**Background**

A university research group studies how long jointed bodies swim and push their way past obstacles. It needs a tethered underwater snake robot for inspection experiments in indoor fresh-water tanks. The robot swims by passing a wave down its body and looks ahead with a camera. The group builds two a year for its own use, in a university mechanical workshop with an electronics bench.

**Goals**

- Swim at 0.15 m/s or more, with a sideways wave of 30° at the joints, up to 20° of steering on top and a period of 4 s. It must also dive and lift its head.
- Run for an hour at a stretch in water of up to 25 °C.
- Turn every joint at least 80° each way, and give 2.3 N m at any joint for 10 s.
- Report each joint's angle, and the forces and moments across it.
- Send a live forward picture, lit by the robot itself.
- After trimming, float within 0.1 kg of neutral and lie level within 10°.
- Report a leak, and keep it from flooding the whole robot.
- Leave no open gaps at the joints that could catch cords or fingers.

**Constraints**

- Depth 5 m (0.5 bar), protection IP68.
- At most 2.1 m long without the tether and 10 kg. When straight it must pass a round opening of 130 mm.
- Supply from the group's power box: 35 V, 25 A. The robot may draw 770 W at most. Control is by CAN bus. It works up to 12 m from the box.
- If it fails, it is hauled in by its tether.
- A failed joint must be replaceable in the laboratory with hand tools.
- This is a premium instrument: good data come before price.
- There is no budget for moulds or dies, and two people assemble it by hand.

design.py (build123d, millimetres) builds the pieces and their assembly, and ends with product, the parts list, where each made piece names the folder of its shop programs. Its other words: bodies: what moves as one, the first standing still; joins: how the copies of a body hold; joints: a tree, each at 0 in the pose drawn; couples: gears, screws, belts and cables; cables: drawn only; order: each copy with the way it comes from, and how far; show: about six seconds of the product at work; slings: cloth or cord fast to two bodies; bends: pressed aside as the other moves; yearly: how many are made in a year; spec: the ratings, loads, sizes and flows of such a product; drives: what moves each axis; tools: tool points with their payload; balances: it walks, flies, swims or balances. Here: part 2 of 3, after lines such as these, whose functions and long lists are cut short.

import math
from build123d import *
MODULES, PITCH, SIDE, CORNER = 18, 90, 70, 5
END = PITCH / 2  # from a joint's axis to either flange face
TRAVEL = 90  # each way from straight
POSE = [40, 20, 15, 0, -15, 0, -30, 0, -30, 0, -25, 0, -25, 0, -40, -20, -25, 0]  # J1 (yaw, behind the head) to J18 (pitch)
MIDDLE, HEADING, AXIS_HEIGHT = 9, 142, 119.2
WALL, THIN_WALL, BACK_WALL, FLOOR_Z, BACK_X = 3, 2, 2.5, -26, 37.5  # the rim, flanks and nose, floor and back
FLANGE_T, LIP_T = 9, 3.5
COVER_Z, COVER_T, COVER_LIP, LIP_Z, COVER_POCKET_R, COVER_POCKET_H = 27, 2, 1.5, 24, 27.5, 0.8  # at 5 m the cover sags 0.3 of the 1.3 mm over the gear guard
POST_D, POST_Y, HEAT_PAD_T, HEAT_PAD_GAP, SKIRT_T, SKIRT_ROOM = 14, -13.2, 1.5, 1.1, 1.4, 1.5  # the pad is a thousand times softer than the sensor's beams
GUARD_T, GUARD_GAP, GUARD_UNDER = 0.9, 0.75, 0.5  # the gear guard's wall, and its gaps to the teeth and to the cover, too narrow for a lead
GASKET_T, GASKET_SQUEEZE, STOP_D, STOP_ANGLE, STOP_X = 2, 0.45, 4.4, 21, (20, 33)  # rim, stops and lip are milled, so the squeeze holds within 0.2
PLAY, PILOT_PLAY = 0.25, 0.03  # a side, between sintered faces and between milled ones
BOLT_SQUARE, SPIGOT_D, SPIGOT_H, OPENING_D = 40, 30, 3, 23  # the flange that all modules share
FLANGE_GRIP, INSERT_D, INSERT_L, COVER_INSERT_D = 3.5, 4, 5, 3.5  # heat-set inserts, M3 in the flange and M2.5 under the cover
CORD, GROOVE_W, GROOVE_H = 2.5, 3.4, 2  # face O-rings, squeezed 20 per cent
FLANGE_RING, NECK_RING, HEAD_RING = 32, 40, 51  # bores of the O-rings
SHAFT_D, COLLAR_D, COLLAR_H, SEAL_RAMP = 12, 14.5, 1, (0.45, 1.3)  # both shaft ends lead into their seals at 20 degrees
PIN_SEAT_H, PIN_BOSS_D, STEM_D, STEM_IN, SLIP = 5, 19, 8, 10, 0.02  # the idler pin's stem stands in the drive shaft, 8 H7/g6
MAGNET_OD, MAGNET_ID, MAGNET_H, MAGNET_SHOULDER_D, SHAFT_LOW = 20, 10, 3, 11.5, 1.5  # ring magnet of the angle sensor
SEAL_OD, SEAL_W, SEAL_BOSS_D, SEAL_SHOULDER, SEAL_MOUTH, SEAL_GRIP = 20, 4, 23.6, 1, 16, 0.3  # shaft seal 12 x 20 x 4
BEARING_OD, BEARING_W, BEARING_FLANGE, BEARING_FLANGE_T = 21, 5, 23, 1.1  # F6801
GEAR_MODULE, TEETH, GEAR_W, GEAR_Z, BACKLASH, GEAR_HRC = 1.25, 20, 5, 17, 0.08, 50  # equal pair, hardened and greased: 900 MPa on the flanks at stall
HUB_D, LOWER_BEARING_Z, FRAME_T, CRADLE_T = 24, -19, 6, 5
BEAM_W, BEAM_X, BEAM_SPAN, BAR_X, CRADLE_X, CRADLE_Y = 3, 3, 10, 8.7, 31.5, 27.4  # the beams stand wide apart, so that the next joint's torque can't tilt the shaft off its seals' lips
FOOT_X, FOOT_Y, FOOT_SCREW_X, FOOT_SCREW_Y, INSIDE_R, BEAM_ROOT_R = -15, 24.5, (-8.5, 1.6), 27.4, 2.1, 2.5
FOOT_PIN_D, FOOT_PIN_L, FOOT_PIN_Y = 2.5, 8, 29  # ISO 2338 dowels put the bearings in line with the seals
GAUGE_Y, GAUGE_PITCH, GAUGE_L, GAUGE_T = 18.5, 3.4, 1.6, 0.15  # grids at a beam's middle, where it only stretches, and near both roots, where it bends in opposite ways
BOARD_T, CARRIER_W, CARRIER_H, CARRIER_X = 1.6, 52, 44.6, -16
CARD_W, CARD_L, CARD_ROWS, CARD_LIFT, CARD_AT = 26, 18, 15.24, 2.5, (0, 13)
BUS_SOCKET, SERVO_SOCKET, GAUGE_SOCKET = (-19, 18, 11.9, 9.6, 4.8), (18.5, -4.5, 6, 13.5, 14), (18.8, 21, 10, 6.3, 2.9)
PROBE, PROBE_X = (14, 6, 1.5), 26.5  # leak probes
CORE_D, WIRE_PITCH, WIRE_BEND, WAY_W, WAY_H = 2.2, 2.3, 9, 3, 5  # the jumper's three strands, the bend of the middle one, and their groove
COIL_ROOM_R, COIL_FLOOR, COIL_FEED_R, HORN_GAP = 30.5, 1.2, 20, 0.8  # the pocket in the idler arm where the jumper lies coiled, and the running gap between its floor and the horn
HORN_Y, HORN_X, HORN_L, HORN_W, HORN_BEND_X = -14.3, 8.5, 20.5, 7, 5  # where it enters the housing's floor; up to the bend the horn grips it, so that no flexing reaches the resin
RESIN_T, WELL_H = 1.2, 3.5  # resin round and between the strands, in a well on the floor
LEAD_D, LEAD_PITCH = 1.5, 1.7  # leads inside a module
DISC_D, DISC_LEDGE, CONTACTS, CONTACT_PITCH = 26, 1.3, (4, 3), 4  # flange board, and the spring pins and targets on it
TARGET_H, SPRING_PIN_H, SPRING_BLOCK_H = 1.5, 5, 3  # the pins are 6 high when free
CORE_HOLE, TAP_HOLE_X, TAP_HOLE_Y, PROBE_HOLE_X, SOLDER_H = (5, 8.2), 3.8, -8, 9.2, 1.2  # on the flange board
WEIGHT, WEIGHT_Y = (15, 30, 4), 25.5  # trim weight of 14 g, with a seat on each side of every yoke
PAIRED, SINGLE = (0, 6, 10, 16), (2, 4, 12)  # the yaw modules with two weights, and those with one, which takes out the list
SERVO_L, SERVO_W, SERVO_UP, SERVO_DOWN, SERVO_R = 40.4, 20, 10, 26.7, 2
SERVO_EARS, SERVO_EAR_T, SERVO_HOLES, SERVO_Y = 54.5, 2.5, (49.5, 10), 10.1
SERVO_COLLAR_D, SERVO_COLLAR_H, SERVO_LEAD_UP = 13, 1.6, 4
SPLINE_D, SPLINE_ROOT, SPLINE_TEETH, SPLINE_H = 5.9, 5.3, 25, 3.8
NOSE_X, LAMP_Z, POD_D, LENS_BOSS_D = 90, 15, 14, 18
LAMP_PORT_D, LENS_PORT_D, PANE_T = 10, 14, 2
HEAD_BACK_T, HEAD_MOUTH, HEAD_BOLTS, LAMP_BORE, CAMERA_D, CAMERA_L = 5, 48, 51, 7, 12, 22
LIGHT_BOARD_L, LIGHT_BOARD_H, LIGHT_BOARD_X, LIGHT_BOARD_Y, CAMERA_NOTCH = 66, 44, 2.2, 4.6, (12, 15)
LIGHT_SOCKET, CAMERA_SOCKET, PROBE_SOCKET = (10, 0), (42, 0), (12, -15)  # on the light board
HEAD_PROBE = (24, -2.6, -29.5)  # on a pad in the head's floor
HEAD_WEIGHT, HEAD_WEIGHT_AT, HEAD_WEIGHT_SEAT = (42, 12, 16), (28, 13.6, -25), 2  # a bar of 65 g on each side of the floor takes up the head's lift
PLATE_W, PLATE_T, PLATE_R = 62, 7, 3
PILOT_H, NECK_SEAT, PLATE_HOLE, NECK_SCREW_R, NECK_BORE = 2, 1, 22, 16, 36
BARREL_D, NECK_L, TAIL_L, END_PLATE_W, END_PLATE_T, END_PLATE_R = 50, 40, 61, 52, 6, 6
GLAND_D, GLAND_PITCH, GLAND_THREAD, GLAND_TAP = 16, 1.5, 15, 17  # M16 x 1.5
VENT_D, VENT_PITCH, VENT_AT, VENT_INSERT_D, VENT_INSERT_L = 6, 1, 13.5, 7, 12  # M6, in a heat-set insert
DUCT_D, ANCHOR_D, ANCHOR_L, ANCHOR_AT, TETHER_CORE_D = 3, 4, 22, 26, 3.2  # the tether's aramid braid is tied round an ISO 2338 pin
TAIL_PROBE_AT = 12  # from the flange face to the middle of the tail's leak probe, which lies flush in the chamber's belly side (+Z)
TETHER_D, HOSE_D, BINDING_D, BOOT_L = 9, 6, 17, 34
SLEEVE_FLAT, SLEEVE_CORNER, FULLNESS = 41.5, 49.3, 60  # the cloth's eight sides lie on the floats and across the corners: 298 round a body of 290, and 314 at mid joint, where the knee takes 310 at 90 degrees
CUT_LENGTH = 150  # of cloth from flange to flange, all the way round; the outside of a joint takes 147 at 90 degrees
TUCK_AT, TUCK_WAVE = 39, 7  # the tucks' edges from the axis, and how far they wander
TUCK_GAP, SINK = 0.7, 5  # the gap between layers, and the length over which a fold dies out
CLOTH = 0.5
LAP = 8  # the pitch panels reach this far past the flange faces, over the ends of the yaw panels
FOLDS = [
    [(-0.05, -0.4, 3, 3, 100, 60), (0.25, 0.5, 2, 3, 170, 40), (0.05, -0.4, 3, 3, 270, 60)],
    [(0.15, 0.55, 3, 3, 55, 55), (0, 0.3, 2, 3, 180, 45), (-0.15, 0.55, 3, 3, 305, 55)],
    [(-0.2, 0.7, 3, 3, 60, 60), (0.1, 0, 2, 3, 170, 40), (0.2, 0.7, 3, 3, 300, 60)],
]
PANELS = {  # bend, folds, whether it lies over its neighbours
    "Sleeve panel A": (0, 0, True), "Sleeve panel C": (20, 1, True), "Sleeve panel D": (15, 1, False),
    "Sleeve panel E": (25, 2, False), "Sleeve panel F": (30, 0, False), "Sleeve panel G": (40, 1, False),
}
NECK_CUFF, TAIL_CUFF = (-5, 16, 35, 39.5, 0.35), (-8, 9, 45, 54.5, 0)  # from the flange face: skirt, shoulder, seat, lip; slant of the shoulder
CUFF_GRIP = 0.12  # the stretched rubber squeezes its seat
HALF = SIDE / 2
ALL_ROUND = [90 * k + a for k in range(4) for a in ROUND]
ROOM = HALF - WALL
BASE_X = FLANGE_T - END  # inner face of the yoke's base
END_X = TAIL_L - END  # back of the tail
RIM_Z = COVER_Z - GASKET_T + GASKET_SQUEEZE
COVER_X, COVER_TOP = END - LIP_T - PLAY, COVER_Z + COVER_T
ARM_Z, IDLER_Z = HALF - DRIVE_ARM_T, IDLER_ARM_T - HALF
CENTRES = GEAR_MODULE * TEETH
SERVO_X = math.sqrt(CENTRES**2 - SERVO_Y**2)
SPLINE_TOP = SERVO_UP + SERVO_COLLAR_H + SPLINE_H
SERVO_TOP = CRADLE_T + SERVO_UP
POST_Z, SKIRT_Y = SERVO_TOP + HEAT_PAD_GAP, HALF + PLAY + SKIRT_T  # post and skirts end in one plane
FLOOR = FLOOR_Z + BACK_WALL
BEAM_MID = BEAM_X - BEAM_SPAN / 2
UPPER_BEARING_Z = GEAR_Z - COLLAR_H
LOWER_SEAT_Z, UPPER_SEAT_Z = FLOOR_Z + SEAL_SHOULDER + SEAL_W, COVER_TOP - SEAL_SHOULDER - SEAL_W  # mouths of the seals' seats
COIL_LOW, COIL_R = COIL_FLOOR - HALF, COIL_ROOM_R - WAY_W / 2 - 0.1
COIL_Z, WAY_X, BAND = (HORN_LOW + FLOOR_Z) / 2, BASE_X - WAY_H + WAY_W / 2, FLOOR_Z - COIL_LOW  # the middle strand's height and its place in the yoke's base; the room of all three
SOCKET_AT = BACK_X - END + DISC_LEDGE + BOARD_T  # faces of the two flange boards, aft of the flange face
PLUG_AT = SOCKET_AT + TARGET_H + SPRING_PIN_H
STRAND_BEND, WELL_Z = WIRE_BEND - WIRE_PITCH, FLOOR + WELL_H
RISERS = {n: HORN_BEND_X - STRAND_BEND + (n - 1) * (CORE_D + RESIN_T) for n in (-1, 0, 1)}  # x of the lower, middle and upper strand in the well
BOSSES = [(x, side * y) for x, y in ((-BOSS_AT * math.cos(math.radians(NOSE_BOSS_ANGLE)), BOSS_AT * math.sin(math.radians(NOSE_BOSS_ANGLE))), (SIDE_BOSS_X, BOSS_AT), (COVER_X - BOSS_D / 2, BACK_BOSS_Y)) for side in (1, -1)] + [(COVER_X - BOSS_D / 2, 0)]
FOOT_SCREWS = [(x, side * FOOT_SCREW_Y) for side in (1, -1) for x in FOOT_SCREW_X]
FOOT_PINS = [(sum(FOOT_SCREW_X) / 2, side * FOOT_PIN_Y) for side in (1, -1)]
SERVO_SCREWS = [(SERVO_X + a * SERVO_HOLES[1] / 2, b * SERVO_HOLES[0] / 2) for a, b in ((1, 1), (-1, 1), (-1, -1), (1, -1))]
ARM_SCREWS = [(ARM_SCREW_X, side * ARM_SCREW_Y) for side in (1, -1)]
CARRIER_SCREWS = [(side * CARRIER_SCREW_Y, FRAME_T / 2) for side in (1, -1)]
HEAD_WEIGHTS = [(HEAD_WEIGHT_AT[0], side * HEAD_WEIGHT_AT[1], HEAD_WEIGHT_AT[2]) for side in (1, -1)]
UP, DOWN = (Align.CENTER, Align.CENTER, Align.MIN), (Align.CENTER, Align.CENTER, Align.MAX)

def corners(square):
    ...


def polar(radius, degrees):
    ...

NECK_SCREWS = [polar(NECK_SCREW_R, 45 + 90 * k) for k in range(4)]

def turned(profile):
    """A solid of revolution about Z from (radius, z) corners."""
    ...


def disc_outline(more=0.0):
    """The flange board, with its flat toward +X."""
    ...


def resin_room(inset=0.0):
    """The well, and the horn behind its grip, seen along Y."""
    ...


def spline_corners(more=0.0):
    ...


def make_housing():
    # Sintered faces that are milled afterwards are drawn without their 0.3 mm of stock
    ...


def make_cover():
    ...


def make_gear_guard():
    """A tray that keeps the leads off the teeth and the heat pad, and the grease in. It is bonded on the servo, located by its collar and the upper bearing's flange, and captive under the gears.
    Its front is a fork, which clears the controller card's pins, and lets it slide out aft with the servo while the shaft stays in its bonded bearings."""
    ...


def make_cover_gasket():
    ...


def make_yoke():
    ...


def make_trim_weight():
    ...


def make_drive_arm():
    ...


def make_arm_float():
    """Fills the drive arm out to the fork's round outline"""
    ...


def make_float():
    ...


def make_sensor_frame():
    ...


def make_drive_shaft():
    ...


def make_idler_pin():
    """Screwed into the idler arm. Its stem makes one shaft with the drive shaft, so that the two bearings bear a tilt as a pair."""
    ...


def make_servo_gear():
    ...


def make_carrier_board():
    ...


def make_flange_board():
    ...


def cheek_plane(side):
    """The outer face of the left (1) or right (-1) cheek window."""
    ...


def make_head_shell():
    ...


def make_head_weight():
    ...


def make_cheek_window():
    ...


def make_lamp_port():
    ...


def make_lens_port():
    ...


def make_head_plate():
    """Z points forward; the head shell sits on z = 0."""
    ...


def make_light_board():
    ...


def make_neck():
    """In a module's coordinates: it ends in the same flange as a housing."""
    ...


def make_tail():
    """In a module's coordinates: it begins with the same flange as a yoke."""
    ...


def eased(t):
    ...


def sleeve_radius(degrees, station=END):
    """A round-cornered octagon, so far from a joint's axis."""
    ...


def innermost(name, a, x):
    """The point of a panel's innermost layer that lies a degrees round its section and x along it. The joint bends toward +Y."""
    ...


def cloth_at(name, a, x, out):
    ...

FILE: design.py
def panel_layers(name, a):
    """A lengthwise thread of the cloth as five runs of (x, out): in under a tuck, out to its edge, across the joint with its folds, and the same at the far end.
    The two tucks take up all of CUT_LENGTH that the joint's bend leaves over on this side."""
    bend, folds, over = PANELS[name]
    cos, sin = polar(1, bend / 2)
    along = lambda s: s * cos - polar(sleeve_radius(a), a)[0] * sin
    steps = lambda start, stop, count: [start + (stop - start) * k / count for k in range(count + 1)]
    low, layer = CLOTH * over, CLOTH + TUCK_GAP
    wander = lambda side: TUCK_WAVE * math.sin(math.radians(a)) ** 2 * (1 + math.sin(math.radians(2 * a + 110 * folds + 70 * side))) / 2
    front, back = (side * along(TUCK_AT - wander(side)) for side in (-1, 1))
    past = lambda round_at: (a - round_at + 180) % 360 - 180
    ridges = lambda t: sum(high * math.exp(-((t - at - slant * past(round_at) / 90) * HALF / wide) ** 2 - (past(round_at) / spread) ** 4) for at, slant, high, wide, round_at, spread in FOLDS[folds])
    top = [(x, low + 2 * layer + ridges(x / along(TUCK_AT)) * eased(min(x - front, back - x) / SINK)) for x in steps(front, back, 44)]
    flat = lambda start, stop, out, count=16: [(x, out) for x in steps(start, stop, count)]
    runs = lambda depth, end: [flat(-end, front + depth, low), flat(front + depth, front, low + layer, 8), top, flat(back, back - depth, low + layer, 8), flat(back - depth, end, low)]
    depth = (CUT_LENGTH - PITCH) / 4
    for _ in range(3):
        points = [cloth_at(name, a, *point) for run in runs(depth, along(END)) for point in run]
        depth += (CUT_LENGTH - sum((q - p).length for p, q in zip(points, points[1:]))) / 4
    return runs(depth, END * cos + (LAP if over else SLEEVE_FLAT * sin))


def panel_face(name, a, wet):
    """The cloth along one thread, at any depth from its dry face (0) to its wet one (1)."""
    layers, curves = panel_layers(name, a), []
    for n, run in enumerate(layers):
        points = [cloth_at(name, a, x, out + CLOTH * abs(n % 2 - wet)) for x, out in run]
        if n:  # a half circle from the layer before
            middle, radius = (curves[-1][-1] + points[0]) / 2, (curves[-1][-1] - points[0]) / 2
            ahead = (innermost(name, a, run[0][0] + 0.1) - innermost(name, a, run[0][0])).normalized() * radius.length * (-1) ** (n + 1)
            curves.append([middle + radius * cos + ahead * sin for cos, sin in (polar(1, turn) for turn in range(0, 181, 30))])
        curves.append(points)
    for end in (0, -1):  # trimmed square
        curves[end][end].X = layers[end][end][0]
    return [Edge.make_spline(curve, parameters=list(range(len(curve)))) for curve in curves]


def lofted(sections):
    """The faces of a smooth loft all the way round, in strips of three spans."""
    return [face for n in range(0, len(sections), 3) for face in Shell.make_loft([*sections, sections[0]][n:n + 4]).faces()]


def panel_section(name, a):
    dry, wet = (panel_face(name, a, side) for side in (0, 1))
    return Wire([*dry, Edge.make_line(dry[-1] @ 1, wet[-1] @ 1), *wet[::-1], Edge.make_line(wet[0] @ 0, dry[0] @ 0)])


def make_sleeve_panel(name):
    with BuildPart() as panel:
        add(Solid(Shell(lofted([panel_section(name, a) for a in ALL_ROUND]))).fix())
    return panel.part


def make_cuff(sizes, lift, outward):
    """A dry-suit wrist seal as it is stretched, from the sleeve down to a round barrel. It runs away from a yoke's axis (outward 1), or toward where that would be (-1)."""
    # Free, its lip is 40 across and its wall is thicker
    skirt, shoulder, seat_from, lip, slant = sizes

    def section(x, out):
        t = max(0, min(1, (x - shoulder) / (seat_from - shoulder)))
        share, lean = eased(t), slant * min((x - skirt) / (shoulder - skirt), 1 - t)
        wide = lambda a: sleeve_radius(a, END + outward * (x + lean * polar(sleeve_radius(a), a)[0])) + lift
        ahead = x + out * min(1, 6 * t, 6 - 6 * t)  # keeps the wall's thickness down the shoulder
        ring = [polar(wide(a) * (1 - share) + (BARREL_D / 2 - CUFF_GRIP) * share + out, a) for a in ALL_ROUND]
        return Face(Wire([Edge.make_spline([(ahead + lean * y, y, z) for y, z in ring], periodic=True, parameters=[*ALL_ROUND, 360])]))

    stations = [skirt + (lip - skirt) * k / 24 for k in range(25)]
    with BuildPart() as cuff:
        loft([section(x, CLOTH) for x in stations])
        loft([section(x, 0) for x in stations], mode=Mode.SUBTRACT)
    return cuff.part


# ---------------------------------------------------------------- bought parts
def make_servo_case():
    middle = SERVO_Y - SERVO_L / 2
    with BuildPart() as case:
        with BuildSketch(Plane.XY.offset(-SERVO_DOWN)):
            with Locations((middle, 0)):
                RectangleRounded(SERVO_L, SERVO_W, SERVO_R)
        extrude(amount=SERVO_DOWN + SERVO_UP)
        with BuildSketch():
            with Locations((middle, 0)):
                RectangleRounded(SERVO_EARS, SERVO_W, 1.5)
                with GridLocations(*SERVO_HOLES, 2, 2):
                    Circle(1.7, mode=Mode.SUBTRACT)
        extrude(amount=SERVO_EAR_T)
        with Locations((0, 0, SERVO_UP)):
            Cylinder(SERVO_COLLAR_D / 2, SERVO_COLLAR_H, align=UP)
        with Locations((0, 0, SERVO_UP + SERVO_COLLAR_H)):
            Hole(SPLINE_D / 2 + 0.08, 6)
    return case.part


def make_servo_output():
    with BuildPart() as output:
        with Locations((0, 0, SPLINE_TOP - SPLINE_H + 0.2)):
            Cylinder(SPLINE_D / 2 + 0.05, 6.15, align=DOWN)
        with BuildSketch(Plane.XY.offset(SPLINE_TOP)):
            Polygon(*spline_corners(), align=None)
        extrude(amount=-SPLINE_H)
        with Locations((0, 0, SPLINE_TOP)):
            Hole(1.5, 6)
    return output.part


def make_inner_ring():
    return turned([(SHAFT_D / 2, 0), (7.6, 0), (7.6, -BEARING_W), (SHAFT_D / 2, -BEARING_W)])


def make_outer_ring():
    r, flange = BEARING_OD / 2, BEARING_FLANGE / 2
    return turned([(7.63, 0), (flange, 0), (flange, -BEARING_FLANGE_T), (r, -BEARING_FLANGE_T), (r, 0.3 - BEARING_W), (r - 0.3, -BEARING_W), (7.63, -BEARING_W)])


def make_shaft_seal():
    """The lip faces the water, at z = 0."""
    r, out = SHAFT_D / 2, SEAL_OD / 2
    return turned([(out, 0), (out, 0.4 - SEAL_W), (out - 0.3, -SEAL_W), (r + 0.8, -SEAL_W), (r + 0.8, -2.8), (r - SEAL_GRIP, -1.2), (r + 0.8, -0.2), (r + 1.8, -0.2), (r + 1.8, -2.8), (out - 1.1, -2.8), (out - 1.1, 0)])


def make_gauge_set():
    """Foil gauges on a flexible carrier, wrapped over the top and the outer flank of two beams.
    The flank grids at the four roots are a full bridge (shear along X), and each beam's top grids at its roots a half bridge (shear along Z).
    The lengthwise and crosswise grids at mid span are a third half bridge (pull along Y), which is read against that of the other set."""
    with BuildPart() as gauges:
        with Locations(*[(0, GAUGE_Y + n * GAUGE_PITCH, FRAME_T + GAUGE_T) for n in (-1, 0, 1)]):
            Box(BEAM_SPAN + BEAM_W + 2 * GAUGE_T, GAUGE_L, FRAME_T - 1, align=DOWN)
        with Locations((0, GAUGE_Y, FRAME_T)):
            Box(BEAM_SPAN + BEAM_W, SIDE, FRAME_T, align=DOWN, mode=Mode.SUBTRACT)
            Box(BEAM_X, 2 * GAUGE_PITCH, GAUGE_T, align=UP)  # solder tabs
    return gauges.part


def make_heat_pad():
    with BuildPart() as pad:
        Cylinder(POST_D / 2 - GUARD_GAP, HEAT_PAD_T, align=UP)  # squeezed, it covers the post
    return pad.part


def make_controller_card():
    with BuildPart() as card:
        with Locations((0, CARD_ROWS / 2, 0), (0, -CARD_ROWS / 2, 0)):
            Box(CARD_W - 5, 2, CARD_LIFT, align=UP)  # pin rows
        with Locations((0, 0, CARD_LIFT)):
            Box(CARD_W, CARD_L, 1, align=UP)
        with Locations((-4, 0, CARD_LIFT + 1)):
            Box(10, 10, 1.4, align=UP)  # microcontroller
        with Locations((7, 0, CARD_LIFT + 1)):
            Box(4, 5, 1.5, align=UP)  # CAN transceiver
    return card.part


def make_block(length, width, height):
    with BuildPart() as block:
        Box(length, width, height, align=UP)
    return block.part


def make_socket(socket):
    return make_block(*socket[2:])


def make_contacts(block, height, d):
    with BuildPart() as contacts:
        Box(*(count * CONTACT_PITCH for count in CONTACTS), block, align=UP)
        with GridLocations(CONTACT_PITCH, CONTACT_PITCH, *CONTACTS):
            Cylinder(d / 2, height, align=UP)
    return contacts.part


def make_flange_socket():
    return make_contacts(TARGET_H - 0.3, TARGET_H, 3.2)


def make_flange_plug():
    """The flange's screws hold the spring pins 1 mm down on their targets, which they meet up to 0.9 off centre."""
    return make_contacts(SPRING_BLOCK_H, SPRING_PIN_H, 1.3)


def make_wire_potting():
    """Each strand lies alone in the resin from its bend upward. Jackets and well are roughened and primed, and the horn is taped shut for the pour."""
    with BuildPart() as potting:
        extrude(resin_room(SLIP), CORE_D / 2 + RESIN_T - SLIP, both=True)
        for n, x in RISERS.items():
            z = COIL_Z + n * WIRE_PITCH
            with BuildLine() as strand:
                FilletPolyline((HORN_X, HORN_Y, z), (x, HORN_Y, z), (x, HORN_Y, 0), radius=STRAND_BEND)
            with BuildSketch(Plane.YZ.offset(HORN_X)):
                with Locations((HORN_Y, z)):
                    Circle(CORE_D / 2)
            sweep(path=strand.line, mode=Mode.SUBTRACT)
    return potting.part


def make_plug_potting():
    """Z points aft from the flange face. The resin covers the flange board's back and holds the jumper in its groove."""
    with BuildPart() as potting:
        extrude(disc_outline((OPENING_D - DISC_D) / 2 - SLIP), FLANGE_T - PLAY, dir=(0, 0, 1))
        with Locations((0, 0, FLANGE_T - PLAY)):
            Box(BAND - 2 * SLIP, -COIL_Z - WIRE_BEND, WAY_H - PLAY - SLIP, align=(Align.CENTER, Align.MAX, Align.MAX))
        Cylinder(OPENING_D / 2, PLUG_AT + BOARD_T + SOLDER_H, align=UP, mode=Mode.SUBTRACT)  # it ends at the tips of the solder joints
        with BuildSketch(Plane.XY.offset(END + WAY_X)):  # the strands' room
            wide, fan, top = WIRE_PITCH + CORE_D / 2, CORE_HOLE[0] + CORE_D / 2, CORE_HOLE[1] + CORE_D / 2
            Polygon((wide, -HALF), (wide, -top), (fan, 0), (fan, top), (-fan, top), (-fan, 0), (-wide, -top), (-wide, -HALF), align=None)
        extrude(amount=CORE_D / 2 + SLIP, both=True, mode=Mode.SUBTRACT)
    return potting.part


def make_magnet():
    return turned([(MAGNET_ID / 2, 0), (MAGNET_OD / 2, 0), (MAGNET_OD / 2, MAGNET_H), (MAGNET_ID / 2, MAGNET_H)])


def make_dowel(d, length):
    return turned([(0, 0), (0.4 * d, 0), (d / 2, 0.1 * d), (d / 2, length - 0.1 * d), (0.4 * d, length), (0, length)])


def make_camera():
    r = CAMERA_D / 2
    return turned([(0, -0.6), (2.5, -0.6), (3.5, 0), (r - 0.4, 0), (r, -0.4), (r, -CAMERA_L), (0, -CAMERA_L)])


def make_threaded_fitting(profile, flats, hexagon):
    with BuildPart() as fitting:
        add(turned(profile))
        with BuildSketch():
            RegularPolygon(flats / 2, 6, major_radius=False)
            Circle(profile[0][0], mode=Mode.SUBTRACT)
        extrude(amount=hexagon)
    return fitting.part


def make_gland():
    bore, r = TETHER_D / 2 + 0.05, GLAND_D / 2
    return make_threaded_fitting([(bore, -GLAND_THREAD), (r - 0.7, -GLAND_THREAD), (r, 0.7 - GLAND_THREAD), (r, 6), (7, 8), (5.3, BOOT_L), (bore, BOOT_L)], 19, 4)


def make_air_fitting():
    bore, tube = DUCT_D / 2, HOSE_D / 2 + 0.1
    return make_threaded_fitting([(bore, -5), (2.4, -5), (VENT_D / 2, -4.4), (VENT_D / 2, 0), (5.9, 0), (5.9, 15.9), (5.3, 16.5), (4, 16.5), (4, 17.6), (5, 17.6), (5, 19), (tube, 19), (tube, 4.5), (bore, 4.5)], 12, 4)


def make_screw(d, length, head, key):
    """head: the (radius, z) corners from the shank to the top."""
    top = head[-1][1]
    with BuildPart() as screw:
        add(turned([(0, -length), (0.39 * d, -length), (d / 2, 0.12 * d - length), *head, (0, top)]))
        with BuildSketch(Plane.XY.offset(top)):
            RegularPolygon(key / 2, 6, major_radius=False)
        extrude(amount=-0.35 * d, mode=Mode.SUBTRACT)
    return screw.part


def make_cap_screw(length):
    return make_screw(3, length, [(1.5, 0), (2.75, 0), (2.75, 2.7), (2.5, 3)], 2.5)


def make_button_screw(d, length):
    return make_screw(d, length, [(d / 2, 0), (0.95 * d, 0), (0.95 * d, 0.08 * d), (0.75 * d, 0.35 * d), (0.4 * d, 0.55 * d)], 0.63 * d)


def make_sunk_screw(d, length):
    return make_screw(d, length, [(d / 2, -d / 2), (d, 0)], 0.7 * d)


def make_flat_screw(d, length):
    """ISO 10642."""
    return make_screw(d, length, [(d / 2, -0.62 * d), (1.12 * d, 0)], 0.63 * d)


def make_insert(d=3, outside=INSERT_D, length=INSERT_L):
    return turned([(d / 2, 0), (outside / 2, 0), (outside / 2, -length), (d / 2, -length)])


def make_o_ring(bore, cord=CORD):
    with BuildPart() as ring:
        Torus((bore + cord) / 2, cord / 2)
    return ring.part


# ---------------------------------------------------------------- where everything lies
SENSE = [(1, 1, -1, -1)[k % 4] for k in range(MODULES)]  # each module is turned 90 degrees on, so every other pair lies upside down
NEXT = Pos(PITCH, 0, 0) * Rot(90, 0, 0)  # from a housing to the yoke that is screwed to it


def chain():
    """The places of the yokes (and the tail), and of the housings (after the neck)."""
    yokes, housings = [Location()], [NEXT.inverse()]
    for angle, sense in zip(POSE, SENSE):
        housings.append(yokes[-1] * Rot(0, 0, sense * angle))
        yokes.append(housings[-1] * NEXT)
    lie = Location((0, 0, AXIS_HEIGHT), (0, 0, HEADING)) * housings[MIDDLE].inverse()
    return [lie * place for place in yokes], [lie * place for place in housings]


(*YOKES, TAIL), (NECK, *HOUSINGS) = chain()
HEAD = YOKES[0] * Pos(-END - NECK_L - PLATE_T, 0, 0) * Rot(0, 0, 180)
ALONG_X = Plane.YZ.location  # lays a piece's Z along X
FLANGES = [place * Pos(-END, 0, 0) * ALONG_X for place in (*YOKES, TAIL)]  # on each flange face, Z aft
PLATE = HEAD * ALONG_X
LIGHTS = HEAD * Location((LIGHT_BOARD_X, LIGHT_BOARD_Y, 0), (90, 0, 0))
TAIL_END = TAIL * Pos(END_X, 0, 0) * ALONG_X
CARRIER = Plane((CARRIER_X, 0, 0), x_dir=(0, -1, 0), z_dir=(-1, 0, 0)).location
SERVO = Location((SERVO_X, SERVO_Y, CRADLE_T), (0, 0, 90))
BEARINGS = Pos(0, 0, UPPER_BEARING_Z), Location((0, 0, LOWER_BEARING_Z), (180, 0, 0))
SEALS = Location((0, 0, LOWER_SEAT_Z - SEAL_W), (180, 0, 0)), Pos(0, 0, UPPER_SEAT_Z + SEAL_W)
DISCS = Pos(0, 0, SOCKET_AT - BOARD_T), Location((0, 0, PLUG_AT + BOARD_T), (180, 0, 0))  # the flange boards face each other
TARGETS, SPRING_PINS = (disc * Pos(0, 0, BOARD_T) for disc in DISCS)
THERMISTOR = (SERVO_X, SERVO_L / 2, CRADLE_T - SERVO_DOWN / 2)  # on the end of the servo's case
# The leak probes lie in opposite corners, so that one is on the low side however the module is turned.
PROBES = Pos(PROBE_X, PROBE[1] / 2 - ROOM + PLAY, FLOOR), Plane((PROBE_X, ROOM - STOP_D / 2, COVER_Z - 2 * PLAY - PROBE[0] / 2), x_dir=(0, 0, 1), z_dir=(0, -1, 0)).location
TRIM = [(k, side) for k in range(MODULES) for side in (1, -1) if k in PAIRED or (k in SINGLE and side == SENSE[k]) or (k % 2 and side == -SENSE[k])]  # a pitch module's one weight lies on the belly side
WEIGHTS = [YOKES[k] * Pos(BASE_X, side * WEIGHT_Y, 0) * ALONG_X for k, side in TRIM]
FLOATS = [(k, arm) for k in range(MODULES) for arm in (1, -1) if k % 2 or arm == SENSE[k]]  # module and arm (1 drive, -1 idler); the bare lower arms of the yaw modules right the body
MESH = 2 * math.degrees(math.asin(SERVO_Y / CENTRES)) + 180 + 180 / TEETH  # the servo gear's angle with the joint straight
OUTPUTS = [place * Location((SERVO_X, SERVO_Y, 0), (0, 0, MESH + sense * angle)) for place, angle, sense in zip(HOUSINGS, POSE, SENSE)]


def panel_of(k):
    return next(name for name, (bend, _, over) in PANELS.items() if bend == abs(POSE[k]) and over == (k % 2 == 1))


def panel_places(name):
    return [YOKES[k] * Rot(0, 0, SENSE[k] * POSE[k] / 2) * Rot(180 * (SENSE[k] * POSE[k] < 0), 0, 0) for k in range(MODULES) if panel_of(k) == name]


def on_carrier(socket, side=1, face=1):
    """A socket's place on the carrier's back (face 1) or front (-1)."""
    y, top, _, length, _ = socket
    return Plane((CARRIER_X - BOARD_T * (face < 0), side * y, top - length / 2), x_dir=(0, face, 0), z_dir=(face, 0, 0)).location


def on_arms(arms):
    return [YOKES[k] * Location((0, 0, arm * HALF), (180 * (arm < 0), 0, 0)) for k, arm in arms]


def each(frames, piece, spots=(Location(),)):
    return [(frame * spot) * piece for frame in frames for spot in spots]


def at_height(points, z, turn=0):
    return [Location((x, y, z), (turn, 0, 0)) for x, y in points]


if __name__ == "__main__":
    sleeve = {name: make_sleeve_panel(name) for name in PANELS}
    small_sunk, large_sunk, insert = make_sunk_screw(2.5, 12), make_sunk_screw(3, 16), make_insert()
    probe, spring_pins, end_screw = make_block(*PROBE), make_flange_plug(), make_flat_screw(3, 8)
    assembly = Compound(children=[
        *each(HOUSINGS, make_housing()),  # Housing
        *each(HOUSINGS, make_cover()),  # Cover
        *each(HOUSINGS, make_cover_gasket(), [Pos(0, 0, (RIM_Z + COVER_Z - GASKET_T) / 2)]),  # Cover gasket
        *each(HOUSINGS, make_flat_screw(2.5, 8), at_height(BOSSES, COVER_TOP)),  # Cover screw
        *each(HOUSINGS, make_insert(2.5, COVER_INSERT_D), at_height(BOSSES, RIM_Z)),  # Cover insert
        *each(HOUSINGS, make_shaft_seal(), SEALS),  # Shaft seal
        *each(HOUSINGS, make_sensor_frame()),  # Sensor frame
        *each(HOUSINGS, small_sunk, at_height(FOOT_SCREWS, FRAME_T)),  # Frame screw
        *each(HOUSINGS, make_dowel(FOOT_PIN_D, FOOT_PIN_L), at_height(FOOT_PINS, -FOOT_PIN_L / 2)),  # Frame dowel
        *each(HOUSINGS, make_gauge_set(), [Location((BEAM_MID, 0, 0), (0, 0, turn)) for turn in (0, 180)]),  # Strain gauges
        *each(HOUSINGS, make_outer_ring(), BEARINGS),  # Bearing outer ring
        *each(YOKES, make_inner_ring(), BEARINGS),  # Bearing inner ring
        *each(HOUSINGS, make_servo_case(), [SERVO]),  # Servo case
        *each(HOUSINGS, make_button_screw(3, 6), at_height(SERVO_SCREWS, CRADLE_T + SERVO_EAR_T)),  # Servo screw
        *each(OUTPUTS, make_servo_output(), [Pos(0, 0, CRADLE_T)]),  # Servo output
        *each(OUTPUTS, make_servo_gear(), [Pos(0, 0, GEAR_Z)]),  # Servo gear
        *each(OUTPUTS, make_button_screw(3, 6), [Pos(0, 0, GEAR_Z + GEAR_W)]),  # Gear screw
        *each(HOUSINGS, make_carrier_board(), [CARRIER]),  # Carrier board

        *each(HOUSINGS, make_screw(2, 6, [(1, 0), (1.9, 0), (1.9, 1.8), (1.7, 2)], 1.5), [CARRIER * place for place in at_height(CARRIER_SCREWS, BOARD_T)]),  # Carrier screw
        *each(HOUSINGS, make_gear_guard()),  # Gear guard
        *each(HOUSINGS, make_heat_pad(), [Pos(SERVO_X, POST_Y, (SERVO_TOP + POST_Z - HEAT_PAD_T) / 2)]),  # Heat pad
        *each(HOUSINGS, make_controller_card(), [CARRIER * Pos(*CARD_AT, BOARD_T)]),  # Controller card
        *each(HOUSINGS, make_socket(BUS_SOCKET), [on_carrier(BUS_SOCKET)]),  # Bus socket
        *each(HOUSINGS, make_socket(SERVO_SOCKET), [on_carrier(SERVO_SOCKET)]),  # Servo socket
        *each(HOUSINGS, make_socket(GAUGE_SOCKET), [on_carrier(GAUGE_SOCKET, side, -1) for side in (1, -1)]),  # Gauge socket
        *each(HOUSINGS, make_block(5, 4, 1.5), [Location(THERMISTOR, (-90, 0, 0))]),  # Servo thermistor
        *each(HOUSINGS, probe, PROBES),  # Leak probe
        *each(YOKES, make_yoke()),  # Yoke
        *each(WEIGHTS, make_trim_weight()),  # Trim weight
        *each(WEIGHTS, make_sunk_screw(2.5, 8)),  # Weight screw
        *each(YOKES, make_drive_arm()),  # Drive arm
        *each(YOKES, make_arm_float(), [Pos(0, 0, ARM_Z)]),  # Arm float
        *each(on_arms(FLOATS), make_float()),  # Float
        *each(YOKES, large_sunk, at_height(ARM_SCREWS, HALF)),  # Arm screw
        *each(YOKES, make_drive_shaft()),  # Drive shaft
        *each(YOKES, end_screw, [Pos(0, 0, HALF)]),  # Shaft screw
        *each(YOKES, make_idler_pin()),  # Idler pin
        *each(YOKES, end_screw, at_height([(0, 0)], -HALF, 180)),  # Pin screw
        *each(YOKES, make_magnet(), [Pos(0, 0, SHAFT_LOW)]),  # Angle magnet
        *each(HOUSINGS, make_wire_potting()),  # Wire potting
        *each(FLANGES[:-1], make_plug_potting()),  # Plug potting
        *each(FLANGES, make_flange_board(), DISCS),  # Flange board
        *each(FLANGES, make_flange_socket(), [TARGETS]),  # Flange socket
        *each(FLANGES[:-1], spring_pins, [SPRING_PINS]),  # Flange plug
        *each(FLANGES, make_o_ring(FLANGE_RING), [Pos(0, 0, GROOVE_H / 2)]),  # Flange O-ring
        *each(FLANGES, insert, at_height(corners(BOLT_SQUARE), 0)),  # Flange insert
        *each(FLANGES, make_cap_screw(8), at_height(corners(BOLT_SQUARE), FLANGE_GRIP)),  # Flange screw
        NECK * make_neck(),  # Neck-1
        PLATE * Pos(0, 0, NECK_SEAT - PLATE_T - GROOVE_H / 2) * make_o_ring(NECK_RING),  # Neck O-ring-1
        PLATE * make_head_plate(),  # Head plate-1
        *each([PLATE], large_sunk, at_height(NECK_SCREWS, PILOT_H)),  # Neck screw
        PLATE * Pos(0, 0, -GROOVE_H / 2) * make_o_ring(HEAD_RING),  # Head O-ring-1
        HEAD * make_head_shell(),  # Head shell-1
        *each([HEAD], make_head_weight(), [Pos(*at) for at in HEAD_WEIGHTS]),  # Head weight
        *each([PLATE], insert, at_height(corners(HEAD_BOLTS), 0, 180)),  # Head insert
        *each([PLATE], make_cap_screw(8), at_height(corners(HEAD_BOLTS), 3.5 - PLATE_T, 180)),  # Head screw
        *each([HEAD], make_cheek_window(), [cheek_plane(side).offset(-PANE_T).location for side in (1, -1)]),  # Cheek window
        *each([PLATE], make_lamp_port(), at_height([(0, LAMP_Z), (0, -LAMP_Z)], NOSE_X - PANE_T)),  # Lamp port
        PLATE * Pos(0, 0, NOSE_X - PANE_T) * make_lens_port(),  # Lens port-1
        PLATE * Pos(0, 0, NOSE_X - PANE_T) * make_camera(),  # Camera-1
        LIGHTS * make_light_board(),  # Light board-1
        HEAD * Pos(*HEAD_PROBE) * probe,  # Head probe-1
        TAIL * make_tail(),  # Tail-1
        FLANGES[-1] * SPRING_PINS * spring_pins,  # Tether plug-1
        TAIL * Location((TAIL_PROBE_AT - END, 0, OPENING_D / 2 + PROBE[2]), (180, 0, 0)) * probe,  # Tail probe-1
        FLANGES[-1] * Location((-ANCHOR_L / 2, 0, ANCHOR_AT), (0, 90, 0)) * make_dowel(ANCHOR_D, ANCHOR_L),  # Tether anchor-1
        TAIL_END * make_gland(),  # Tether gland-1
        TAIL_END * Pos(-VENT_AT, -VENT_AT) * make_insert(VENT_D, VENT_INSERT_D, VENT_INSERT_L),  # Air insert-1
        TAIL_END * Pos(-VENT_AT, -VENT_AT) * make_air_fitting(),  # Air fitting-1
        YOKES[0] * Pos(-END, 0, 0) * Rot(0, 180, 0) * make_cuff(NECK_CUFF, CLOTH, 1),  # Neck cuff-1
        TAIL * Pos(-END, 0, 0) * make_cuff(TAIL_CUFF, 0, -1),  # Tail cuff-1
        *each(panel_places("Sleeve panel A"), sleeve["Sleeve panel A"]),  # Sleeve panel A
        *each(panel_places("Sleeve panel C"), sleeve["Sleeve panel C"]),  # Sleeve panel C
        *each(panel_places("Sleeve panel D"), sleeve["Sleeve panel D"]),  # Sleeve panel D
        *each(panel_places("Sleeve panel E"), sleeve["Sleeve panel E"]),  # Sleeve panel E
        *each(panel_places("Sleeve panel F"), sleeve["Sleeve panel F"]),  # Sleeve panel F
        *each(panel_places("Sleeve panel G"), sleeve["Sleeve panel G"]),  # Sleeve panel G
    ])


# ---------------------------------------------------------------- the product
def of(name, k, count=1):
    """The copies of a piece that belong to module (or flange) k, counted from 0."""
    return [f"{name}-{k * count + n + 1}" for n in range(count)]


def one(name, k):
    return f"{name}-{k + 1}"


def panel_at(k):
    return one(panel_of(k), sum(panel_of(n) == panel_of(k) for n in range(k)))


def spot(frame, point):
    return [round(v, 3) for v in (frame * Pos(*point)).position]


def way(frame, direction, length=1):
    return [round(v, 6) for v in ((frame * Pos(*direction)).position - frame.position).normalized() * length]


def put(copies, frame, direction, travel):
    return {"put": copies if isinstance(copies, list) else [copies], "from": way(frame, direction), "travel": travel}


def run(link, frame, *points):
    return [[f"link {link}", spot(frame, point), way(frame, direction)] for point, direction in points]


X, Y, Z, BACK_IN_X, BACK_IN_Z = (1, 0, 0), (0, 1, 0), (0, 0, 1), (-1, 0, 0), (0, 0, -1)
EVERY = range(MODULES)
ON_HOUSING = {"Housing": 1, "Cover": 1, "Cover gasket": 1, "Cover screw": len(BOSSES), "Cover insert": len(BOSSES), "Shaft seal": 2, "Sensor frame": 1, "Frame screw": 4, "Frame dowel": 2,
              "Strain gauges": 2, "Bearing outer ring": 2, "Servo case": 1, "Servo screw": 4, "Carrier board": 1, "Controller card": 1, "Bus socket": 1, "Servo socket": 1, "Gauge socket": 2,
              "Servo thermistor": 1, "Leak probe": 2, "Wire potting": 1, "Carrier screw": 2, "Gear guard": 1, "Heat pad": 1}
ON_YOKE = {"Yoke": 1, "Drive arm": 1, "Arm float": 1, "Arm screw": 2, "Drive shaft": 1, "Shaft screw": 1, "Angle magnet": 1, "Idler pin": 1, "Pin screw": 1, "Bearing inner ring": 2, "Flange plug": 1, "Plug potting": 1}
ON_FLANGE = {"Flange board": 2, "Flange socket": 1, "Flange O-ring": 1, "Flange insert": 4, "Flange screw": 4}
ON_HEAD = {"Neck": 1, "Neck O-ring": 1, "Head plate": 1, "Neck screw": 4, "Head O-ring": 1, "Head shell": 1, "Head insert": 4, "Head screw": 4, "Cheek window": 2, "Lamp port": 2,
           "Lens port": 1, "Camera": 1, "Light board": 1, "Head probe": 1, "Head weight": 2, "Neck cuff": 1}
ON_TAIL = {"Tail": 1, "Tether plug": 1, "Tether anchor": 1, "Tether gland": 1, "Air insert": 1, "Air fitting": 1, "Tail probe": 1, "Tail cuff": 1}


def trim_at(k):
    return [one(name, n) for name in ("Trim weight", "Weight screw") for n, (module, _) in enumerate(TRIM) if module == k]


def floats_at(k, *arms):
    return [one("Float", FLOATS.index((k, arm))) for arm in arms if (k, arm) in FLOATS]


def all_of(counts, k=0):
    return [copy for name, count in counts.items() for copy in of(name, k, count)]


def near_link(k):
    """Of the two links at joint k, the one toward the middle of the body."""
    return k + 1 if k < MIDDLE else k


def link_copies(k):
    """Link k is the housing of module k - 1 (or the head) with the yoke of module k (or the tail)."""
    return [*(all_of(ON_HOUSING, k - 1) if k else all_of(ON_HEAD)), *all_of(ON_FLANGE, k), *(all_of(ON_YOKE, k) if k < MODULES else all_of(ON_TAIL)),
            *trim_at(k), *floats_at(k, 1, -1), *([panel_at(k)] if k < MODULES else [])]


def joints_at(k):
    axis = way(HOUSINGS[k], (0, 0, SENSE[k] * (-1 if k < MIDDLE else 1)))
    return [{"name": f"J{k + 1}", "type": "hinge", "on": f"link {near_link(k)}", "moves": f"link {2 * k + 1 - near_link(k)}", "at": spot(HOUSINGS[k], (0, 0, 0)), "axis": axis, "range": [-TRAVEL - POSE[k], TRAVEL - POSE[k]]},
            {"name": f"servo {k + 1}", "type": "hinge", "on": f"link {k + 1}", "moves": f"servo output {k + 1}", "at": spot(OUTPUTS[k], (0, 0, GEAR_Z)), "axis": way(HOUSINGS[k], (0, 0, -SENSE[k]))}]


def pushing(k):
    """What presses the cloth of joint k aside: the next module, whose wall keeps the cloth off all that it holds, and the fork of the one before."""
    fork = [one(name, k - 1) for name in ("Arm float", "Yoke") if k - 1 in EVERY]
    return [*(all_of(ON_HOUSING, k + 1) if k + 1 in EVERY else []), *fork, *floats_at(k - 1, 1, -1), *trim_at(k - 1)]


def flange_joins(k):
    (fore, aft), ahead = of("Flange board", k, 2), one("Housing", k - 1) if k else "Neck-1"
    behind, plug = (one("Yoke", k), one("Flange plug", k)) if k < MODULES else ("Tail-1", "Tether plug-1")
    return [[one("Flange socket", k), fore, "solder"], [fore, ahead, "glue"], [plug, aft, "solder"], [aft, behind, "glue"], *([insert, ahead, "press"] for insert in of("Flange insert", k, 4))]


def joins_at(k):
    housing, frame, seals, outer, inner = one("Housing", k), one("Sensor frame", k), of("Shaft seal", k, 2), of("Bearing outer ring", k, 2), of("Bearing inner ring", k, 2)
    return [*([part, housing, "press"] for part in (seals[0], *all_of({"Frame dowel": 2, "Cover insert": len(BOSSES)}, k))), [seals[1], one("Cover", k), "press"],
            [inner[0], one("Drive shaft", k), "press"], [inner[1], one("Idler pin", k), "press"], [one("Angle magnet", k), one("Drive shaft", k), "glue"],
            *([part, frame, "glue"] for part in (*outer, *of("Strain gauges", k, 2))), [one("Servo thermistor", k), one("Servo case", k), "glue"],
            *([part, housing, "glue"] for part in all_of({"Leak probe": 2, "Wire potting": 1}, k)), [one("Plug potting", k), one("Yoke", k), "glue"],
            *([part, one("Carrier board", k), "solder"] for part in all_of({"Controller card": 1, "Bus socket": 1, "Servo socket": 1, "Gauge socket": 2}, k)),
            *([one(name, k), one("Servo case", k), "glue"] for name in ("Gear guard", "Heat pad")), [one("Arm float", k), one("Drive arm", k), "glue"],
            *([part, one(name, k), "glue"] for arm, name in ((1, "Drive arm"), (1, "Arm float"), (-1, "Yoke")) for part in floats_at(k, arm))]


def flange_steps(k, piece):
    return [put(one("Flange O-ring", k), FLANGES[k], Z, 5), put(piece, FLANGES[k], Z, 12), put(of("Flange screw", k, 4), FLANGES[k], Z, 70 if k == MODULES else 15)]


def contact_groups(k):
    fore, aft = of("Flange board", k, 2)
    return [{"group": f"socket {k + 1}", "steps": [{"put": [fore]}, put(one("Flange socket", k), FLANGES[k], Z, 5)]},
            {"group": f"plug {k + 1}", "steps": [{"put": [aft]}, put(one("Flange plug", k) if k < MODULES else "Tether plug-1", FLANGES[k], BACK_IN_Z, 5)]}]


def module_steps(k):
    """Each bearing is pressed on its shaft by the inner ring, and then slides into the hub.
    The socket's board comes with its leads on. The jumper's bare ends go through the empty housing, out by the horn and through the yoke to the plug's board; then both entries are potted.
    The carrier is screwed to the core on the bench, where the leads of servo and gauges are cut to length and plugged. Only the tap is plugged from above, outside the gear guard.
    A worn servo is changed with the core lifted out: its four screws are undone, and it slides aft out of the cradle with its guard."""
    h, y, outer, inner, seals = HOUSINGS[k], YOKES[k], of("Bearing outer ring", k, 2), of("Bearing inner ring", k, 2), of("Shaft seal", k, 2)
    return [
        {"group": f"pin {k + 1}", "steps": [{"put": [one("Idler pin", k)]}, put([outer[1], inner[1]], h, Z, 32)]},
        {"group": f"shaft {k + 1}", "steps": [{"put": [one("Drive shaft", k)]}, put([outer[0], inner[0]], h, BACK_IN_Z, 20), put(one("Angle magnet", k), h, BACK_IN_Z, 8)]},
        {"group": f"carrier {k + 1}", "steps": [
            {"put": [one("Carrier board", k)]}, put(all_of({"Bus socket": 1, "Servo socket": 1}, k), h, X, 8), put(all_of({"Gauge socket": 2, "Controller card": 1}, k), h, BACK_IN_X, 8)]},
        {"group": f"core {k + 1}", "steps": [
            {"put": [one("Sensor frame", k)]}, put(of("Strain gauges", k, 2), h, Z, 15), put([one("Servo case", k), one("Servo output", k)], h, Z, 40), put(of("Servo screw", k, 4), h, Z, 20),
            put(one("Servo thermistor", k), h, Y, 15), put(one("Gear guard", k), h, Z, 12), put(f"@shaft {k + 1}", h, Z, 30), put(f"@pin {k + 1}", h, BACK_IN_Z, 38),
            put(one("Servo gear", k), h, Z, 18), put(one("Gear screw", k), h, Z, 18), put(f"@carrier {k + 1}", h, BACK_IN_X, 20), put(of("Carrier screw", k, 2), h, BACK_IN_X, 15)]},
        {"group": f"lid {k + 1}", "steps": [{"put": [one("Cover", k)]}, put(seals[1], h, BACK_IN_Z, 8)]},
        {"group": f"module {k + 1}", "steps": [
            {"put": [one("Housing", k)]}, put(of("Flange insert", k + 1, 4), h, X, 8), put(of("Cover insert", k, len(BOSSES)), h, Z, 18), put([seals[0], *of("Frame dowel", k, 2)], h, Z, 62),
            put(f"@socket {k + 2}", h, X, 10), put(of("Leak probe", k, 2)[1], h, Z, 25), {"put": of("Leak probe", k, 2)[:1], "path": [way(h, Y, 5), way(h, Z, 62)]},
            {"put": [one("Wire potting", k)], "in_place": "poured"}, put(f"@core {k + 1}", h, Z, 70), put(of("Frame screw", k, 4), h, Z, 45), put(one("Heat pad", k), h, Z, 25),
            put(one("Cover gasket", k), h, Z, 12), put(f"@lid {k + 1}", h, Z, 14), put(of("Cover screw", k, len(BOSSES)), h, Z, 20)]},
        {"group": f"fork {k + 1}", "steps": [
            {"put": [one("Yoke", k)]}, put(f"@plug {k + 1}", y, BACK_IN_X, 10), {"put": [one("Plug potting", k)], "in_place": "poured"}, *(put(part, y, X, 80) for part in trim_at(k)),
            *(put(part, y, BACK_IN_Z, 5) for part in floats_at(k, -1))]},
        {"group": f"arm {k + 1}", "steps": [{"put": [one("Drive arm", k)]}, put(one("Arm float", k), y, Z, 8), *(put(part, y, Z, 5) for part in floats_at(k, 1))]},
    ]


def hinge_steps(k):
    """The module is held aside on its uncoiled jumper while the fork is screwed on; then the coil is laid in its pocket. Backwards, these steps free any one module."""
    y = YOKES[k]
    return [*flange_steps(k, f"@fork {k + 1}"), put(f"@module {k + 1}", y, Z, 75), put(f"@arm {k + 1}", y, Z, 8),
            put([*of("Arm screw", k, 2), one("Shaft screw", k)], y, Z, 20), put(one("Pin screw", k), y, BACK_IN_Z, 12)]


HEAD_STEPS = [
    {"group": "head", "steps": [
        {"put": ["Head shell-1"]}, put(of("Head insert", 0, 4), HEAD, BACK_IN_X, 8), {"put": ["Head probe-1"], "path": [way(HEAD, Z, 20), way(HEAD, BACK_IN_X, 35)]},
        *({"put": [one("Head weight", n)], "path": [way(HEAD, Z, WALL), way(HEAD, (0, -y, HEAD_WEIGHT[2]), 22), way(HEAD, BACK_IN_X, 60)]} for n, (_, y, _) in enumerate(HEAD_WEIGHTS)),
        *(put(one("Cheek window", n), HEAD * cheek_plane(side).location, Z, 15) for n, side in enumerate((1, -1))),
        put([*of("Lamp port", 0, 2), "Lens port-1"], HEAD, X, 5), put("Camera-1", HEAD, BACK_IN_X, 92), put("Light board-1", HEAD, BACK_IN_X, 72)]},
    {"put": ["Neck-1"]}, put(of("Flange insert", 0, 4), NECK, X, 8), put("@socket 1", NECK, X, 10), put("Neck O-ring-1", HEAD, X, 5), put("Head plate-1", HEAD, X, 5),
    put(of("Neck screw", 0, 4), HEAD, X, 20), put("Head O-ring-1", HEAD, X, 5), put("@head", HEAD, X, 8), put(of("Head screw", 0, 4), HEAD, BACK_IN_X, 55),
]
TAIL_GROUP = {"group": "tail", "steps": [{"put": ["Tail-1"]}, put("Air insert-1", TAIL, X, 15), put("Tether gland-1", TAIL, X, 18), put("Tether anchor-1", TAIL, BACK_IN_X, 35),
                                         {"put": ["Tail probe-1"], "path": [way(TAIL, BACK_IN_Z, 3), way(TAIL, BACK_IN_X, 40)]},
                                         put(f"@plug {MODULES + 1}", TAIL, BACK_IN_X, 10)]}
# The sleeve is sewn with its tucks drawn out and glued to its cuffs first, and then pulled over the body as one straight tube and gathered
LAST_STEPS = [
    *flange_steps(MODULES, "@tail"), put("Air fitting-1", TAIL, X, 8), {"put": ["Tail cuff-1"], "along": "Tail-1"},
    *({"put": [panel_at(k)], "along": panel_at(k - 1) if k % 2 else one("Cover", k)} for k in (*EVERY[::2], *EVERY[1::2])), {"put": ["Neck cuff-1"], "along": "Neck-1"},
]


# Supply: 35 V, 25 A from the power box on land. Its fuse, its stop button and any leak alarm open the line, and so cut every drive and board.
#   With all 18 servos stalled the robot takes 620 W, or 22 A with the drop in 15 m of tether (4 mm2) and in the bus; swimming takes under 8 A.
#   The bus crosses each flange on three 9 A spring pins a pole, and each joint on fine-stranded cores of 1.5 mm2 (24 A) and a filled five-core cable for CAN, video and the head's leak line.
#   All three have jackets of polyurethane, to which the potting bonds.
# In each module a tap (35 V 1.3 A behind a 2 A fuse on the flange board, CAN, both leak probes) goes to J1 of the carrier, whose two step-down converters make 7.4 V 5 A for the servo and 3.3 V 0.5 A for logic.
#   Servo (4 A at stall, no brake, its own driver and potentiometer) and its thermistor: J2, 8 A a contact. The controller card gives the pulse and reads the current on a shunt.
#   The shunt lies ahead of the servo's driver, so the card works out the winding's loss from it and the joint's speed. It allows 4.7 W for good (0.64 A in the shunt at rest, 1.6 A in the motor),
#   20 W for 10 s and stall for 2 s, then eases the set point; it switches the servo off on a leak, at 70 C or after 200 ms without messages.
#   Joint angle: a three-axis Hall sensor on the carrier reads the drive shaft's magnet through the hub, with the servo on or off.
#   Strain gauges: J3 and J4, to the bridge converter. Accelerometer and second temperature sensor: on the board.
# In the head the light board takes 35 V from the first flange board's fused tap and makes 5 V 0.5 A for the four red lamps and the camera; video and the head's leak probe go back along the bus.
# The tail's probe and the bare tracks of the flange boards share the head's leak line to the power box, which opens the supply when any of them is wet.
STRANDS = ((-1, "red plastic"), (0, "yellow plastic"), (1, "black plastic"))  # plus, signals, minus
DISC_X, SLOT_X, LANE_Y = BACK_X + DISC_LEDGE, (SERVO_X + SERVO_W / 2 + BACK_X) / 2, SERVO_L / 2 + 3  # the flange board's back, and the ways behind and beside the servo
# The jumper winds one and a half turns from the yoke to the horn, like a clock spring, so that the joint only bends it: 90 degrees change its curvature by 1/125 mm.
COIL_FROM, COIL_TO = 100, -420  # directions of its ends, with the joint straight
COIL_TIGHT, COIL_LOOSE = (COIL_R, 19.5, 21.5, 24, 22, 23.5, 13.5, 11, 13.5, 21), (*[COIL_R] * 8, 27.5, 23)  # its radii at even steps, at both ends of the travel


def coil(k, z):
    """The points of a strand in the pocket, the outer ones on the yoke and the inner ones on the housing."""
    turn = SENSE[k] * POSE[k]
    step = (COIL_TO + turn - COIL_FROM) / len(COIL_TIGHT)
    radii = [tight + (loose - tight) * ((TRAVEL + turn) / (2 * TRAVEL)) ** 1.3 for tight, loose in zip(COIL_TIGHT, COIL_LOOSE)] + [math.hypot(HORN_X, HORN_Y)]
    through = []
    for n, radius in enumerate(radii[:-1]):
        angle, rise = COIL_FROM + n * step, (radii[n + 1] - radii[n - 1]) / 2 if n else -WAY_W
        heading = Vector(*polar(rise, angle)) + Vector(*polar(radius * math.radians(step), angle + 90))
        through += run(k + (n > len(radii) / 2), YOKES[k], ((*polar(radius, angle), z), tuple(heading)))
    return through


def jumper(k, n):
    z, r, riser, high, slant = COIL_Z + n * WIRE_PITCH, STRAND_BEND, RISERS[n], (n - 2) * WIRE_PITCH, (*polar(1, -30), 0)
    return (run(k, YOKES[k], ((WAY_X, n * CORE_HOLE[0], CORE_HOLE[1]), BACK_IN_Z), *(((WAY_X, n * WIRE_PITCH, at), BACK_IN_Z) for at in (-CORE_HOLE[1], COIL_Z + WIRE_BEND)),
                ((WAY_X, WIRE_BEND, z), Y), ((WAY_X + COIL_FEED_R, COIL_R, z), X))
            + coil(k, z)
            + run(k + 1, HOUSINGS[k], *(((x, HORN_Y, z), BACK_IN_X) for x in (HORN_X, riser + r)), *(((riser, HORN_Y, at), Z) for at in (z + r, WELL_Z)),
                  ((riser + WIRE_BEND, HORN_Y - WIRE_BEND / 2 + n * WIRE_PITCH, high - WIRE_PITCH), slant), ((SERVO_X - r, -LANE_Y, high), X), ((SLOT_X - r, -LANE_Y, high), X),
                  ((SLOT_X, r - LANE_Y, high), Y), ((DISC_X - CORE_D / 2, CORE_HOLE[1], n * CORE_HOLE[0]), Y)))


def into(socket, aside):
    """A lead's bend from the tail's side down into its plug."""
    y, top, _, _, height = socket
    x, r = CARRIER_X + height / 2, 3 * LEAD_D
    return [((x + r, y + aside, top + r), BACK_IN_X), ((x, y + aside, top), BACK_IN_Z)]


def cables_at(k):
    r, outlet, deck = 3 * LEAD_D, CRADLE_T - SERVO_DOWN + SERVO_LEAD_UP, SERVO_TOP - 2 * LEAD_D
    (servo_y, servo_top, _, servo_l, servo_h), (gauge_y, gauge_top, gauge_w, _, gauge_h) = SERVO_SOCKET, GAUGE_SOCKET
    tap = lambda at: [((DISC_X - LEAD_D / 2, TAP_HOLE_Y + at / 2, 2 * at), (-2, 0, 3)), ((SLOT_X, r - LANE_Y, deck + at), (0, -1, 0)),
                      *(((x, -LANE_Y, deck + at), BACK_IN_X) for x in (SLOT_X - r, BAR_X)), *into(BUS_SOCKET, at)]
    plug = lambda at: ((CARRIER_X + servo_h, servo_y, servo_top - servo_l / 2 + at), BACK_IN_X)
    lead = lambda at: [((SERVO_X, SERVO_L / 2, outlet + at), Y), ((SERVO_X - r, SERVO_L / 2 + r, outlet + at), BACK_IN_X), plug(at)]
    gauge_x, probe_y = CARRIER_X - BOARD_T - gauge_h / 2, ROOM - PROBE[1] / 2
    gauge = lambda side: [((BEAM_MID, side * GAUGE_Y, FRAME_T + GAUGE_T), Z), ((BEAM_MID - r, side * FOOT_Y, gauge_top - r), (-1, 0, 2)), ((gauge_x + 3, side * (gauge_y + gauge_w / 3), gauge_top + 3.2), BACK_IN_X),
                          ((gauge_x, side * (gauge_y + gauge_w / 3), gauge_top), BACK_IN_Z)]
    probe = lambda side, z: [((PROBE_X + PROBE[side > 0] / 2, side * probe_y, z), X), ((BACK_X - 1, side * (probe_y - 3), z), (0, -side, 0)),
                             ((BACK_X - 1.5, side * 3, side * PROBE_HOLE_X), (0, -side, 0)), ((DISC_X - 0.5, 0, side * PROBE_HOLE_X), X)]
    inside = [
        *((LEAD_D, finish, path(n * LEAD_PITCH)) for path in (tap, lead) for n, finish in STRANDS),
        *((1, "white plastic", gauge(side)) for side in (1, -1)),
        (1, "blue plastic", [((SERVO_X - 2.5, THERMISTOR[1] + 0.8, THERMISTOR[2]), BACK_IN_X), plug(2 * LEAD_PITCH)]),
        (1, "blue plastic", probe(-1, FLOOR + PROBE[2] / 2)), (1, "blue plastic", probe(1, COVER_Z - PROBE[0] + 1)),
    ]
    return [(CORE_D, finish, jumper(k, n)) for n, finish in STRANDS] + [(d, finish, run(k + 1, HOUSINGS[k], *points)) for d, finish, points in inside]


HEAD_CABLES = [
    *((LEAD_D, finish, run(0, NECK, ((DISC_X, TAP_HOLE_Y if n else CORE_HOLE[1], n * TAP_HOLE_X), BACK_IN_X))
       + run(0, LIGHTS, ((-PLATE_T - LIGHT_BOARD_X, n * LEAD_PITCH, 11), X), ((LIGHT_SOCKET[0] - WIRE_BEND, n * LEAD_PITCH, 11), X), ((LIGHT_SOCKET[0], n * LEAD_PITCH, BOARD_T), BACK_IN_Z)))
      for n, finish in STRANDS),
    (1, "blue plastic", run(0, HEAD * Pos(*HEAD_PROBE), ((0, 0, PROBE[2]), Z)) + run(0, LIGHTS, ((PROBE_SOCKET[0] + 5, PROBE_SOCKET[1], LIGHT_BOARD_Y - HEAD_PROBE[1]), BACK_IN_X), ((*PROBE_SOCKET, BOARD_T), BACK_IN_Z))),
    *((1, finish, run(0, LIGHTS, ((NOSE_X - PANE_T - CAMERA_L - LIGHT_BOARD_X, n * LEAD_PITCH, LIGHT_BOARD_Y + 2), BACK_IN_X), ((CAMERA_SOCKET[0] + 6, n * LEAD_PITCH, LIGHT_BOARD_Y + 4), BACK_IN_X),
                      ((CAMERA_SOCKET[0], n * LEAD_PITCH, BOARD_T), BACK_IN_Z))) for n, finish in STRANDS),
]


def laid(points, aside=0):
    """A strand on the floor through (x, y) points, so far to the left of them."""
    through = []
    for n, point in enumerate(points):
        ahead = (Vector(points[min(n + 1, len(points) - 1)]) - Vector(points[max(n - 1, 0)])).normalized()
        through.append((tuple(Vector(*point, BINDING_D / 2) + Vector(-ahead.Y, ahead.X) * aside), tuple(ahead)))
    return run(MIDDLE, Location(), *through)


def turned_back(x, y, radius, high, low):
    return run(MODULES, Location(), ((x, y - radius, high), X), ((x + radius, y, (high + low) / 2), Y), ((x, y + radius, low), BACK_IN_X))


# The tether: cable and air hose turn back behind the tail and trail beside the body, taped together at intervals.
# At the dry end they go to the power box, and to a hand pump with a gauge and a shut-off valve
JACKET_END = TAIL_L - GLAND_TAP
